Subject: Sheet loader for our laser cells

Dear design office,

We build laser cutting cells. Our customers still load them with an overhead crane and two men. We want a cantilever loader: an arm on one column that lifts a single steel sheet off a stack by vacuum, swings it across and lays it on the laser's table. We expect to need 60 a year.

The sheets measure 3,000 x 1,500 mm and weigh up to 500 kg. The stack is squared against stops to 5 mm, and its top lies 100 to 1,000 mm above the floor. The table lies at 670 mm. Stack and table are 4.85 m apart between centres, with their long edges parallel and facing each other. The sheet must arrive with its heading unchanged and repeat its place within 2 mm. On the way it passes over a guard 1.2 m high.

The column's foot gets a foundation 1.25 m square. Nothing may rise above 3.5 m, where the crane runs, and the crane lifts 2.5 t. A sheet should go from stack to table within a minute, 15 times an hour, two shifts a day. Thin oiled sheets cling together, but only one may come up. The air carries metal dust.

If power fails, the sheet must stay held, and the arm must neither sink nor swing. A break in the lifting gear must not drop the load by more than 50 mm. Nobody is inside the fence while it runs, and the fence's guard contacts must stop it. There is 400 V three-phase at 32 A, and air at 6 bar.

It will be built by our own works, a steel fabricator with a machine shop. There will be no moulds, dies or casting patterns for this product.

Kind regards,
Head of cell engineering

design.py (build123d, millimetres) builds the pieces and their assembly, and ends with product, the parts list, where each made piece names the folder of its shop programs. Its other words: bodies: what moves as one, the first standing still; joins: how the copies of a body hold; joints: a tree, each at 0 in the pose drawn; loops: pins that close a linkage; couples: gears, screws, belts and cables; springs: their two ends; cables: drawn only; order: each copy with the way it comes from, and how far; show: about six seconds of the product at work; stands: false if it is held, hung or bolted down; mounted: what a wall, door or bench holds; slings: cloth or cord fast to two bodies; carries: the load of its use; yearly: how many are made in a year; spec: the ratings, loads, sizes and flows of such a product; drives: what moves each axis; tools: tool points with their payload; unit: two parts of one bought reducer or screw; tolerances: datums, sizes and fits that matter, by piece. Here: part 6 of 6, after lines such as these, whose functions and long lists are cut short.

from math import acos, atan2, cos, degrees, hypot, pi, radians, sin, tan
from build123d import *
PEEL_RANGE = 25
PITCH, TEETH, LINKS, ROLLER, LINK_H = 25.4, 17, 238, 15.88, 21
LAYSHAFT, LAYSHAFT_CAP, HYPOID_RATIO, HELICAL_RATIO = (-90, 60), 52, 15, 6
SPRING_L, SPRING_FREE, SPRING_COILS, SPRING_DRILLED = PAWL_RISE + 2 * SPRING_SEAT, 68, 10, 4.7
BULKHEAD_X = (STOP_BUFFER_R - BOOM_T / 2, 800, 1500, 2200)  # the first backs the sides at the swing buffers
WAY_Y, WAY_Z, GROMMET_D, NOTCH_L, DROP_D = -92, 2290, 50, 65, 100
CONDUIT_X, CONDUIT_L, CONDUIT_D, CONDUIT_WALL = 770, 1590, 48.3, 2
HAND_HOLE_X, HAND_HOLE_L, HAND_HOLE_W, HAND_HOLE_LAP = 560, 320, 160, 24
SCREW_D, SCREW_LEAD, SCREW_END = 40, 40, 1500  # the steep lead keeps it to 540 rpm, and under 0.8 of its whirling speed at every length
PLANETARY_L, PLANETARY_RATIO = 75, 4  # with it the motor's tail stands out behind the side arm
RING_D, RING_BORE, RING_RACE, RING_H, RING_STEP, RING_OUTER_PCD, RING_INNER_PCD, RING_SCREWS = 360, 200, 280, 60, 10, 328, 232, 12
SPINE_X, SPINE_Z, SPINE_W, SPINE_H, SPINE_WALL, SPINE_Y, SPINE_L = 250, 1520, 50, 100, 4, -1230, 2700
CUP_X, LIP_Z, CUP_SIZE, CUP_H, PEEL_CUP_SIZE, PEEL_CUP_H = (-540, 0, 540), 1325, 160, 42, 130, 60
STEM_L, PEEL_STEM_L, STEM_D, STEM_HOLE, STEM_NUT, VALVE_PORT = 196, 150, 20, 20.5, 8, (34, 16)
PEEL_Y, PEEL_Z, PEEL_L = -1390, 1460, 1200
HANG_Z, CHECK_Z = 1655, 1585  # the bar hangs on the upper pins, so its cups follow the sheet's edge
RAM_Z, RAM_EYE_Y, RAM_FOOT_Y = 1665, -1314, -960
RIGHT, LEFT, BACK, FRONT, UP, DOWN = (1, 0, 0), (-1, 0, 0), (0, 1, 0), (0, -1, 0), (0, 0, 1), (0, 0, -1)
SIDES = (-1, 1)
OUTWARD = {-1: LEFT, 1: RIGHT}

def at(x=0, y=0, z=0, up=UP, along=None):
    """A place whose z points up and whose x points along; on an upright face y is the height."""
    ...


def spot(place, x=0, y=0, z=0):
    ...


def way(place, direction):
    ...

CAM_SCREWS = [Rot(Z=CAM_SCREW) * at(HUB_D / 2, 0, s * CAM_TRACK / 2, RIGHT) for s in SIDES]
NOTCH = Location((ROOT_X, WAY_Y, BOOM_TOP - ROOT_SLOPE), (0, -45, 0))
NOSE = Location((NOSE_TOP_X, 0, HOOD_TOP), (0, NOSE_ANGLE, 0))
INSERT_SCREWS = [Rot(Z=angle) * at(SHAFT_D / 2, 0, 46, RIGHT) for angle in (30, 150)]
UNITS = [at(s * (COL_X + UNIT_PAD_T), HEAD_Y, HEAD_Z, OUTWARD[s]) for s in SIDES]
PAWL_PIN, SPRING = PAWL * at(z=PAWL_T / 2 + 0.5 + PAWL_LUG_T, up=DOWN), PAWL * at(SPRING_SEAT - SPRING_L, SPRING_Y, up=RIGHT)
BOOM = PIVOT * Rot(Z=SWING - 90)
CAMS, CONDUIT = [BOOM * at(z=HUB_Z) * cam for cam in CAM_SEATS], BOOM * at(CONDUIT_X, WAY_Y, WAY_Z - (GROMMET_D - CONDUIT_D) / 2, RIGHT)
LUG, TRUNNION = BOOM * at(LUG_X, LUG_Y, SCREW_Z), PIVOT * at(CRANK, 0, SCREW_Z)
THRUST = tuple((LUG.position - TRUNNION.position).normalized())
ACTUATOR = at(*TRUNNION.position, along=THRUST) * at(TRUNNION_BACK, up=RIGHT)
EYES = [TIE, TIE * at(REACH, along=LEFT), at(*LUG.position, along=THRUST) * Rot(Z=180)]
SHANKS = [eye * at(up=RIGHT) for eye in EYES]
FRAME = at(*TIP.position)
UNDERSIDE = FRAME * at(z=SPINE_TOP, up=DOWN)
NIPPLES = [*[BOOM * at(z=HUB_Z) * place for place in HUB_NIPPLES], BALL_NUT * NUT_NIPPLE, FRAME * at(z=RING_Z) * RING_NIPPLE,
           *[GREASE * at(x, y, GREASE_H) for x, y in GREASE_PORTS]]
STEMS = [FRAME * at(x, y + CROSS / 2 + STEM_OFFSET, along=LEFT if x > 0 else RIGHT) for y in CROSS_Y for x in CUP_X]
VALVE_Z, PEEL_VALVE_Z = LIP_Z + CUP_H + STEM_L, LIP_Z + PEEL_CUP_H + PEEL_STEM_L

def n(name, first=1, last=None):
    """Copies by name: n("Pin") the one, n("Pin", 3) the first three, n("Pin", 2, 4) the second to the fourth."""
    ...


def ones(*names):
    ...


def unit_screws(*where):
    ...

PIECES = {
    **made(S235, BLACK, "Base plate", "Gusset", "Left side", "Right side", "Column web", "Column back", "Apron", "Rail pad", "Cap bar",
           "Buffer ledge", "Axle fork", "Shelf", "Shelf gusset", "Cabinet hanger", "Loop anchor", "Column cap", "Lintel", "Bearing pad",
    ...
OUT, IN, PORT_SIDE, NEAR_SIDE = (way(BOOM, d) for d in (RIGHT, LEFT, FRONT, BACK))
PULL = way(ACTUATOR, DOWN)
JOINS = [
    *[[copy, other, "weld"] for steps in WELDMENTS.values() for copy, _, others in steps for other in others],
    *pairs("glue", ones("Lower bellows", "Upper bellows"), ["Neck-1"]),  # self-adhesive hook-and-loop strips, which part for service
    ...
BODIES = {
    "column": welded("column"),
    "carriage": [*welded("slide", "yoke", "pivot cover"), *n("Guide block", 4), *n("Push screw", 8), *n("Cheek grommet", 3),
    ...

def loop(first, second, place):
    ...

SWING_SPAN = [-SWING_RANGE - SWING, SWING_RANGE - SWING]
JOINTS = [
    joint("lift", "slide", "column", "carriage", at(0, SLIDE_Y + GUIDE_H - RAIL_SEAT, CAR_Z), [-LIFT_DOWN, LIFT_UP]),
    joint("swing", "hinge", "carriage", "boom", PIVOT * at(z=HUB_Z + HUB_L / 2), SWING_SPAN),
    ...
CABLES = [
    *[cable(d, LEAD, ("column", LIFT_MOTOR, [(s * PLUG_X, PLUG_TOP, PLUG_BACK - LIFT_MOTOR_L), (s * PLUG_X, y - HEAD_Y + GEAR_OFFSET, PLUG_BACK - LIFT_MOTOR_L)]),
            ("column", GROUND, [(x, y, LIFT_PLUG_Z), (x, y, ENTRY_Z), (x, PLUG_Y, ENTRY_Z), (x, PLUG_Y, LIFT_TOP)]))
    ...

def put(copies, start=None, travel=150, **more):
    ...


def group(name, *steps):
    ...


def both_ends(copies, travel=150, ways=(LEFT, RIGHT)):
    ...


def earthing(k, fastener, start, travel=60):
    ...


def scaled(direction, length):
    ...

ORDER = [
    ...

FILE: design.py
    group("boom", put("@boom weldment"),
          *[step for k, start in ((1, DOWN), (2, UP))
                for step in (put([f"Swing bearing cone-{k}", f"Swing bearing outer ring-{k}"], start), put(f"Hub seal-{k}", start), put(f"Seal sleeve-{k}", start))],
          *[put(copies, way(cam * CAM_SCREWS[0], UP)) for k, cam in enumerate(CAMS, 1) for copies in (f"Swing cam-{k}", n("Cam screw with thread lock", 2 * k - 1, 2 * k))],
          put(n("Grease nipple", 2), way(NIPPLES[0], UP)), put("Edge trim-1", way(BOOM * NOTCH, UP), 30), put("Conduit bush-2", path=[scaled(OUT, 60), (0, 0, 150)]),
          *[put(copy, path=[scaled(OUT, HAND_HOLE_X - x), scaled(NEAR_SIDE, -WAY_Y), (0, 0, 150)])
            for copy, x in (("Grommet-2", BULKHEAD_X[0]), ("Conduit bush-1", CONDUIT_X))]),
    group("thrust cap", put("Thrust cap-1"), put("Screw seal-1", PULL)),
    group("spindle", put(ones("Ball screw", "Ball nut")), put("@thrust cap", PULL), put(ones("Thrust bearing inner ring", "Thrust bearing outer ring"), PULL),
          put("Screw lock nut-1", PULL), put("Screw guide-1", THRUST),
          put("Pin cap-3", THRUST), put("Pin cap bolt with thread lock-3", THRUST)),
    *[group(f"rod end {k}", put([f"Rod end-{k}", f"Rod end ball-{k}"]), put(f"Rod end lock nut-{k}", way(shank, UP))) for k, shank in enumerate(SHANKS, 1)],
    group("actuator", put("Screw housing-1"), *both_ends(n("Trunnion bush", 2), ways=(DOWN, UP)),
          put("@spindle", THRUST, 200), put(n("Thrust cap screw", 4), THRUST),
          put("Coupling-1", PULL), put(ones("Planetary housing", "Planetary input", "Planetary output"), PULL),
          put(ones("Swing motor stator", "Swing motor rotor"), PULL), put(n("Swing motor screw", 4), PULL, 300), put(n("Blanking plug", 2), way(ACTUATOR, LEFT)),
          put("@push tube weldment", THRUST, 400), put("@rod end 3", THRUST), put([*ones("Rod end set screw", "Nut set screw"), "Grease nipple-3"], DOWN),
          *both_ends(n("Eye washer", 2), ways=(UP, DOWN))),
    group("tie rod", put("@tie rod weldment"), put("@rod end 1", IN), put("@rod end 2", OUT)),
    group("peel bar", put("@peel bar weldment"), *both_ends(n("Tube cap", 2)), put(n("Post cap", 2), UP), *both_ends(n("Peel bush", 5, 8)),
          *both_ends(n("Peel lever", 4)), put(n("Peel pin", 7, 10), RIGHT), put(n("E-clip", 7, 10), BACK, 25), put(n("Rivet nut", 2), BACK),
          put(n("Stem nut", 25, 27), DOWN), *[put([f"Short level compensator-{j}", f"Short compensator plunger-{j}"], DOWN, 200) for j in (1, 2, 3)],
          put(n("Stem nut", 28, 30), UP), put(n("Shut-off valve", 13, 15), UP), put(n("Bellows suction cup", 3), DOWN),
          put("Manifold-1", BACK), put(n("Manifold screw", 2), BACK)),
    *[group(f"cross arm {k}", put(f"@cross arm {k} weldment"), put(n("Rivet nut", 2 * k + 1, 2 * k + 2), BACK),
            *both_ends(n("Tube cap", 2 * k + 1, 2 * k + 2)), put(n("Stem holder", 3 * k - 2, 3 * k), BACK),
            put(n("Holder plate", 3 * k - 2, 3 * k), FRONT), put(n("Holder screw", 6 * k - 5, 6 * k), FRONT), put(n("Stem nut", 3 * k - 2, 3 * k), DOWN),
            *[put([f"Level compensator-{j}", f"Compensator plunger-{j}"], DOWN, 200) for j in range(3 * k - 2, 3 * k + 1)],
            put(n("Stem nut", 3 * k + 10, 3 * k + 12), UP), put(n("Shut-off valve", 3 * k - 2, 3 * k), UP),
            put(n("Suction cup", 3 * k - 2, 3 * k), DOWN), put(f"Manifold-{k + 1}", BACK),
            put(n("Manifold screw", 2 * k + 1, 2 * k + 2), BACK)) for k in (1, 2, 3, 4)],
    group("frame", put("@pedestal weldment"), put(ones("Slewing bearing inner ring", "Slewing bearing outer ring"), UP), put(n("Outer ring screw", RING_SCREWS), UP),
          put("Grease nipple-4", way(NIPPLES[3], UP)),
          put([*ones("Peel valve", "Frame junction box", "Sheet sensor", "Double sheet sensor", "Frame grommet"), *n("Vacuum tee", 2)], DOWN), put(unit_screws("frame"), DOWN),
          put("@left spine weldment", DOWN), put("@right spine weldment", DOWN), put(n("Spine saddle", 4), DOWN), put(n("Saddle bolt with thread lock", 16), DOWN),
          *both_ends(n("Peel bush", 4)), *both_ends(n("Spine cap", 4), ways=(FRONT, BACK)), *[put(f"@cross arm {k}", DOWN) for k in (1, 2, 3, 4)],
          put(n("Arm strap", 8), UP, 110), put(n("Strap bolt", 16), UP, 110),
          put("@peel bar", FRONT, 300), *[put([f"Cylinder barrel-{k}", f"Cylinder rod-{k}"], UP) for k in (1, 2)],
          put(n("Peel pin", 6), RIGHT), put(n("E-clip", 6), BACK, 25), put("Crank pin-1", UP)),
    group("valve deck", put("Valve deck-1"), put("Deck grommet-1", UP), put([*n("Ejector", 2), *n("Vacuum valve", 2), *ones("Air distributor", "Boom junction box")], UP),
          put(unit_screws("deck"), UP)),
    group("switchgear", put("Mounting plate-1"),
          put([*ones("Lift amplifier", "Swing amplifier", "Mains filter"), *n("DIN rail", 3)], BACK), put(unit_screws("panel"), BACK, 220),
          put([*ones("Power supply", "Fuse module", "PLC", "Safety relay", "Terminal strip", "Control circuit breaker"),
               *n("Circuit breaker", 2), *n("Contactor", 2)], BACK, 220)),
    group("cabinet", put("@cabinet weldment"), put([*n("Standoff", 6), "Earth stud-1"], FRONT),
          *earthing(1, "Earth nut-1", BACK, 400), put("Door gasket-1", BACK),
          put(n("Clinch nut", 8), RIGHT), put([*n("Cable gland", 7), "Split gland-1"], FRONT), put([*n("Gland nut", 7), "Split gland nut-1"], BACK, 400),
          put(n("Cable gland", 8, 10), DOWN), put(n("Gland nut", 8, 10), UP), put(n("Cable gland", 11, 12), LEFT), put(n("Gland nut", 11, 12), RIGHT),
          put("@switchgear", BACK, 400), put(n("Mounting plate screw", 6), BACK, 400), put(ones("Outlet vent", "Vacuum alarm"), RIGHT), put("Panel nut-4", LEFT, 60),
          put([*ones("Emergency stop button", "Main switch", "Filter fan", "Air service unit"), *n("Braking resistor", 2)], LEFT),
          put("Panel nut-5", RIGHT, 60), put(unit_screws("wall"), LEFT)),
    group("door", put("@door weldment"), put(ones("Lock body", "Lock cam"), FRONT), put("Panel nut-1", BACK), put(n("Clinch nut", 9, 10), FRONT),
          put("Earth stud-2", BACK), *earthing(2, "Earth nut-2", FRONT), put([*ones("Touch screen", "Start button"), "Emergency stop button-2"], BACK),
          put(n("Panel nut", 2, 3), FRONT), put(unit_screws("door"), BACK)),

    put("@column weldment"),
    put(n("Guide rail", 2), UP, 2800), put(n("Rail screw", 52), FRONT, 400), put(n("Lift buffer", 2), UP, 300),
    put("Apron-1", FRONT, 400), put(n("Apron screw", 8), FRONT, 400),
    put("@take-up", path=[(0, 0, 80), (0, 400, 0)]), put(n("Take-up stud", 2), path=[(0, 0, 160), (0, 400, 0)]),
    put(n("Take-up nut", 2), path=[(0, 0, 40), (0, 400, 0)]), put("Lower bellows-1", UP, 2700), put(n("Bellows screw", 3), FRONT),
    put("Proximity switch-5", path=[(0, 60, 0), (0, 0, -220), (0, 400, 0)]), put("@slide", UP, 1450),
    put(n("Sprocket", 2), BACK, 400), put("@keyed shaft", RIGHT, 550), put(n("Set screw", 2), FRONT, 200),
    *[step for k, s in enumerate(SIDES, 1)
          for step in (put([f"Head bearing housing-{k}", f"Head bearing insert-{k}"], OUTWARD[s], 200), put(n("Head bearing screw", 4 * k - 3, 4 * k), OUTWARD[s]))],
    *[put(f"Bearing set screw-{k}", way(place, UP), 30) for k, place in enumerate([unit * screw for unit in UNITS for screw in INSERT_SCREWS], 1)],
    put(n("Chain", 2), in_place="threaded"),  # laid into the combs with the slide parked at the web's window and the keeper off
    put("Upper bellows-1", FRONT), put("@cap", UP), put(n("Cap screw", 6), UP), put(n("Bellows screw", 4, 6), FRONT),
    put("Gearbox key-1", FRONT, 40), put("@gearbox", RIGHT), put(["Shaft end bolt with thread lock-1", "Pin cap-7"], RIGHT), put("Pin cap bolt with thread lock-5", RIGHT),
    put([*n("Proximity switch", 3), *n("Cable gland", 13, 14), *n("Lead clip", 3)], RIGHT), put(unit_screws("clips"), RIGHT),
    put(ones("Lift motor stator", "Lift motor rotor"), DOWN, 80), put(n("Motor screw", 4), DOWN, 260),
    put("@yoke", path=[(0, -400, 0)]), put(n("Yoke screw", 8), FRONT, 400),
    put("@boom", OUT, 400), put("Kingpin-1", UP, 700), put("Kingpin lock nut-1", DOWN), put("Kingpin keeper-1", UP), put(n("Kingpin screw", 2), UP),
    put("@pivot cover weldment", UP), *both_ends(n("Cover screw", 4), 30),
    put("@actuator", path=[scaled(NEAR_SIDE, 75), scaled(THRUST, 500), scaled(NEAR_SIDE, 400)]), put("Anchor pin-1", DOWN),
    put("Trunnion pin-1", UP), *both_ends(n("Trunnion screw", 8), ways=(DOWN, UP)),
    put("Lug pin-1", UP), put("Pin cap-2", DOWN), put("Pin cap bolt with thread lock-2", DOWN),
    put("@tie rod", DOWN), put("Pin cap-1", DOWN), put("Pin cap bolt with thread lock-1", DOWN),
    put("@frame", DOWN), put(n("Inner ring screw", RING_SCREWS), path=[(0, 0, 300), scaled(OUT, 600)]),
    put("Pin cap-4", DOWN, 60), put("Pin cap-5", UP), put("Crank bolt-1", DOWN), put("Crank nut-1", UP),
    put("Hand hole cover-1", UP), put(n("Hand hole screw", 6), UP), put(n("Vacuum reservoir", 2), UP, 500), put(n("Deck screw with thread lock", 4), UP, 500),
    put("@valve deck", path=[(0, 0, 70), scaled(OUT, 500)]), put(n("Deck screw with thread lock", 5, 8), UP, 350),
    put("@hood weldment", UP, 600), *both_ends(n("Hood screw", 8), ways=(PORT_SIDE, NEAR_SIDE)),
    put("Nose cover-1", OUT), put(n("Nose screw", 4), way(BOOM * NOSE, UP)),
    put(n("Hatch", 3), BACK), put(n("Hatch screw", 12), BACK), put("Grommet-1", BACK), put("Split gland-2", DOWN), put("Split gland nut-2", UP),
    *earthing(3, "Earth screw-1", BACK), *earthing(4, "Earth screw-2", LEFT),
    put(n("Tube cap", 11, 14)[::2], LEFT), put(n("Tube cap", 11, 14)[1::2], RIGHT),
    put("@cabinet", BACK), put(n("Hanger bolt", 4), BACK, 450),
    put("@door", path=[(0, 0, 50), (-6, 0, 0), (0, 100, 0)]), put(n("Hinge clip", 2), LEFT, 25),
]

product = {
    "name": "Cantilever vacuum sheet loader (servo swing-arm manipulator robot)",
    "yearly": 60,
    "pieces": PIECES,
    "bodies": BODIES,
    "joins": JOINS,
    "joints": JOINTS,
    "loops": [loop("tie rod", "frame", EYES[1]), loop("push tube", "boom", LUG), loop("levers 2", "peel bar", FRAME * at(SPINE_X, PEEL_Y, HANG_Z, RIGHT)),
              *[loop(f"piston {k}", f"levers {k}", FRAME * at(s * SPINE_X, RAM_EYE_Y, RAM_Z, RIGHT)) for k, s in enumerate(SIDES, 1)]],
    "couples": [
        # The clamp is no wheel: it grips the chains' straight run, 431.8 mm to a turn of the shaft
        *[{"follows": "head shaft", "drive": "lift", "ratio": -360 / (TEETH * PITCH),
              "between": [f"Sprocket-{k}", "Chain clamp-1"], "belt": f"Chain-{k}"} for k in (1, 2)],
        *[{"follows": f"idler {k}", "drive": "head shaft", "between": [f"Idler sprocket-{k}", f"Sprocket-{k}"], "belt": f"Chain-{k}"} for k in (1, 2)],
        {"follows": "layshaft", "drive": "head shaft", "ratio": -HELICAL_RATIO, "between": ["Gearbox layshaft-1", "Gearbox output-1"], "unit": True},
        {"follows": "lift rotor", "drive": "layshaft", "ratio": -HYPOID_RATIO, "between": ["Gearbox input-1", "Gearbox layshaft-1"], "unit": True},
        {"follows": "ball screw", "drive": "push tube", "ratio": -360 / SCREW_LEAD, "between": ["Ball screw-1", "Ball nut-1"], "unit": True},
        {"follows": "swing rotor", "drive": "ball screw", "ratio": PLANETARY_RATIO, "between": ["Planetary input-1", "Planetary output-1"], "unit": True}],
    "springs": [{"copy": "Catch spring-1", "from": ["carriage", spot(SPRING)], "to": ["pawl", spot(SPRING, z=SPRING_L)]}],
    "slings": [[bellows, "column", "carriage"] for bellows in ones("Lower bellows", "Upper bellows")],
    "drives": [
        # 15 N m x 90 x 0.9 (hypoid stage 0.92, helical 0.98), held to the gearbox's 1200 N m (1800 at peak), on a pitch radius of 69 at 0.98
        # The brake holds 26 kN, 1.7 times the full load. The end buffers take creep speed only.
        {"joint": "lift", "by": ones("Lift motor stator", "Lift motor rotor"), "rated": 17000, "peak": 25500, "speed": 200, "brake": True},
        # 9.55 N m x 4 on a lead of 40, at 0.9 in all, pushes 5.4 kN, on a lever of 250 at the ends of the swing and 515 in the middle
        {"joint": "swing", "by": ones("Swing motor stator", "Swing motor rotor"), "rated": 1350, "peak": 4000, "speed": 40, "brake": True},
        # two cylinders on one valve pull 1680 N each on a lever of 95; only the first is named
        {"joint": "peel", "by": ones("Cylinder barrel", "Cylinder rod"), "rated": 300, "peak": 320, "speed": 50}],
    # The sheet hangs on all 15 cups, 295 below this point
    "tools": [{"on": "Frame plate-1", "at": spot(UNDERSIDE), "payload_kg": 500}],
    "carries": [{"on": n("Suction cup", 12) + n("Bellows suction cup", 3), "newtons": 4905}],
    "tolerances": {"together": [["Neck", "Face plate"]]},
    "cables": CABLES,
    "order": ORDER,
    "show": [{"move": {"swing": SWING_SPAN[0], "lift": -1080}, "seconds": 2}, {"move": {"peel": PEEL_RANGE, "tilt": 17}, "seconds": 0.6},
             {"move": {"lift": 260, "peel": 0, "tilt": 0}, "seconds": 1.8}, {"move": {"swing": SWING_SPAN[1]}, "seconds": 3},
             {"move": {"lift": -400}, "seconds": 1.2}, {"move": {"lift": 0, "swing": 0}, "seconds": 2.3}],
    "stands": False,
    "mounted": ["Base plate-1"],  # on twelve M24 anchors, which belong to the foundation and are left out
    "spec": {"grams": 2000000, "volts": 400, "watts": 8000,
             "flows": [{"of": "air", "bar": 0.8, "in": spot(STEMS[0], z=LIP_Z + 14),
                   "out": spot(STEMS[0], VALVE_PORT[0] - 2, 0, VALVE_Z + VALVE_PORT[1]), "bore": 5}]},
}
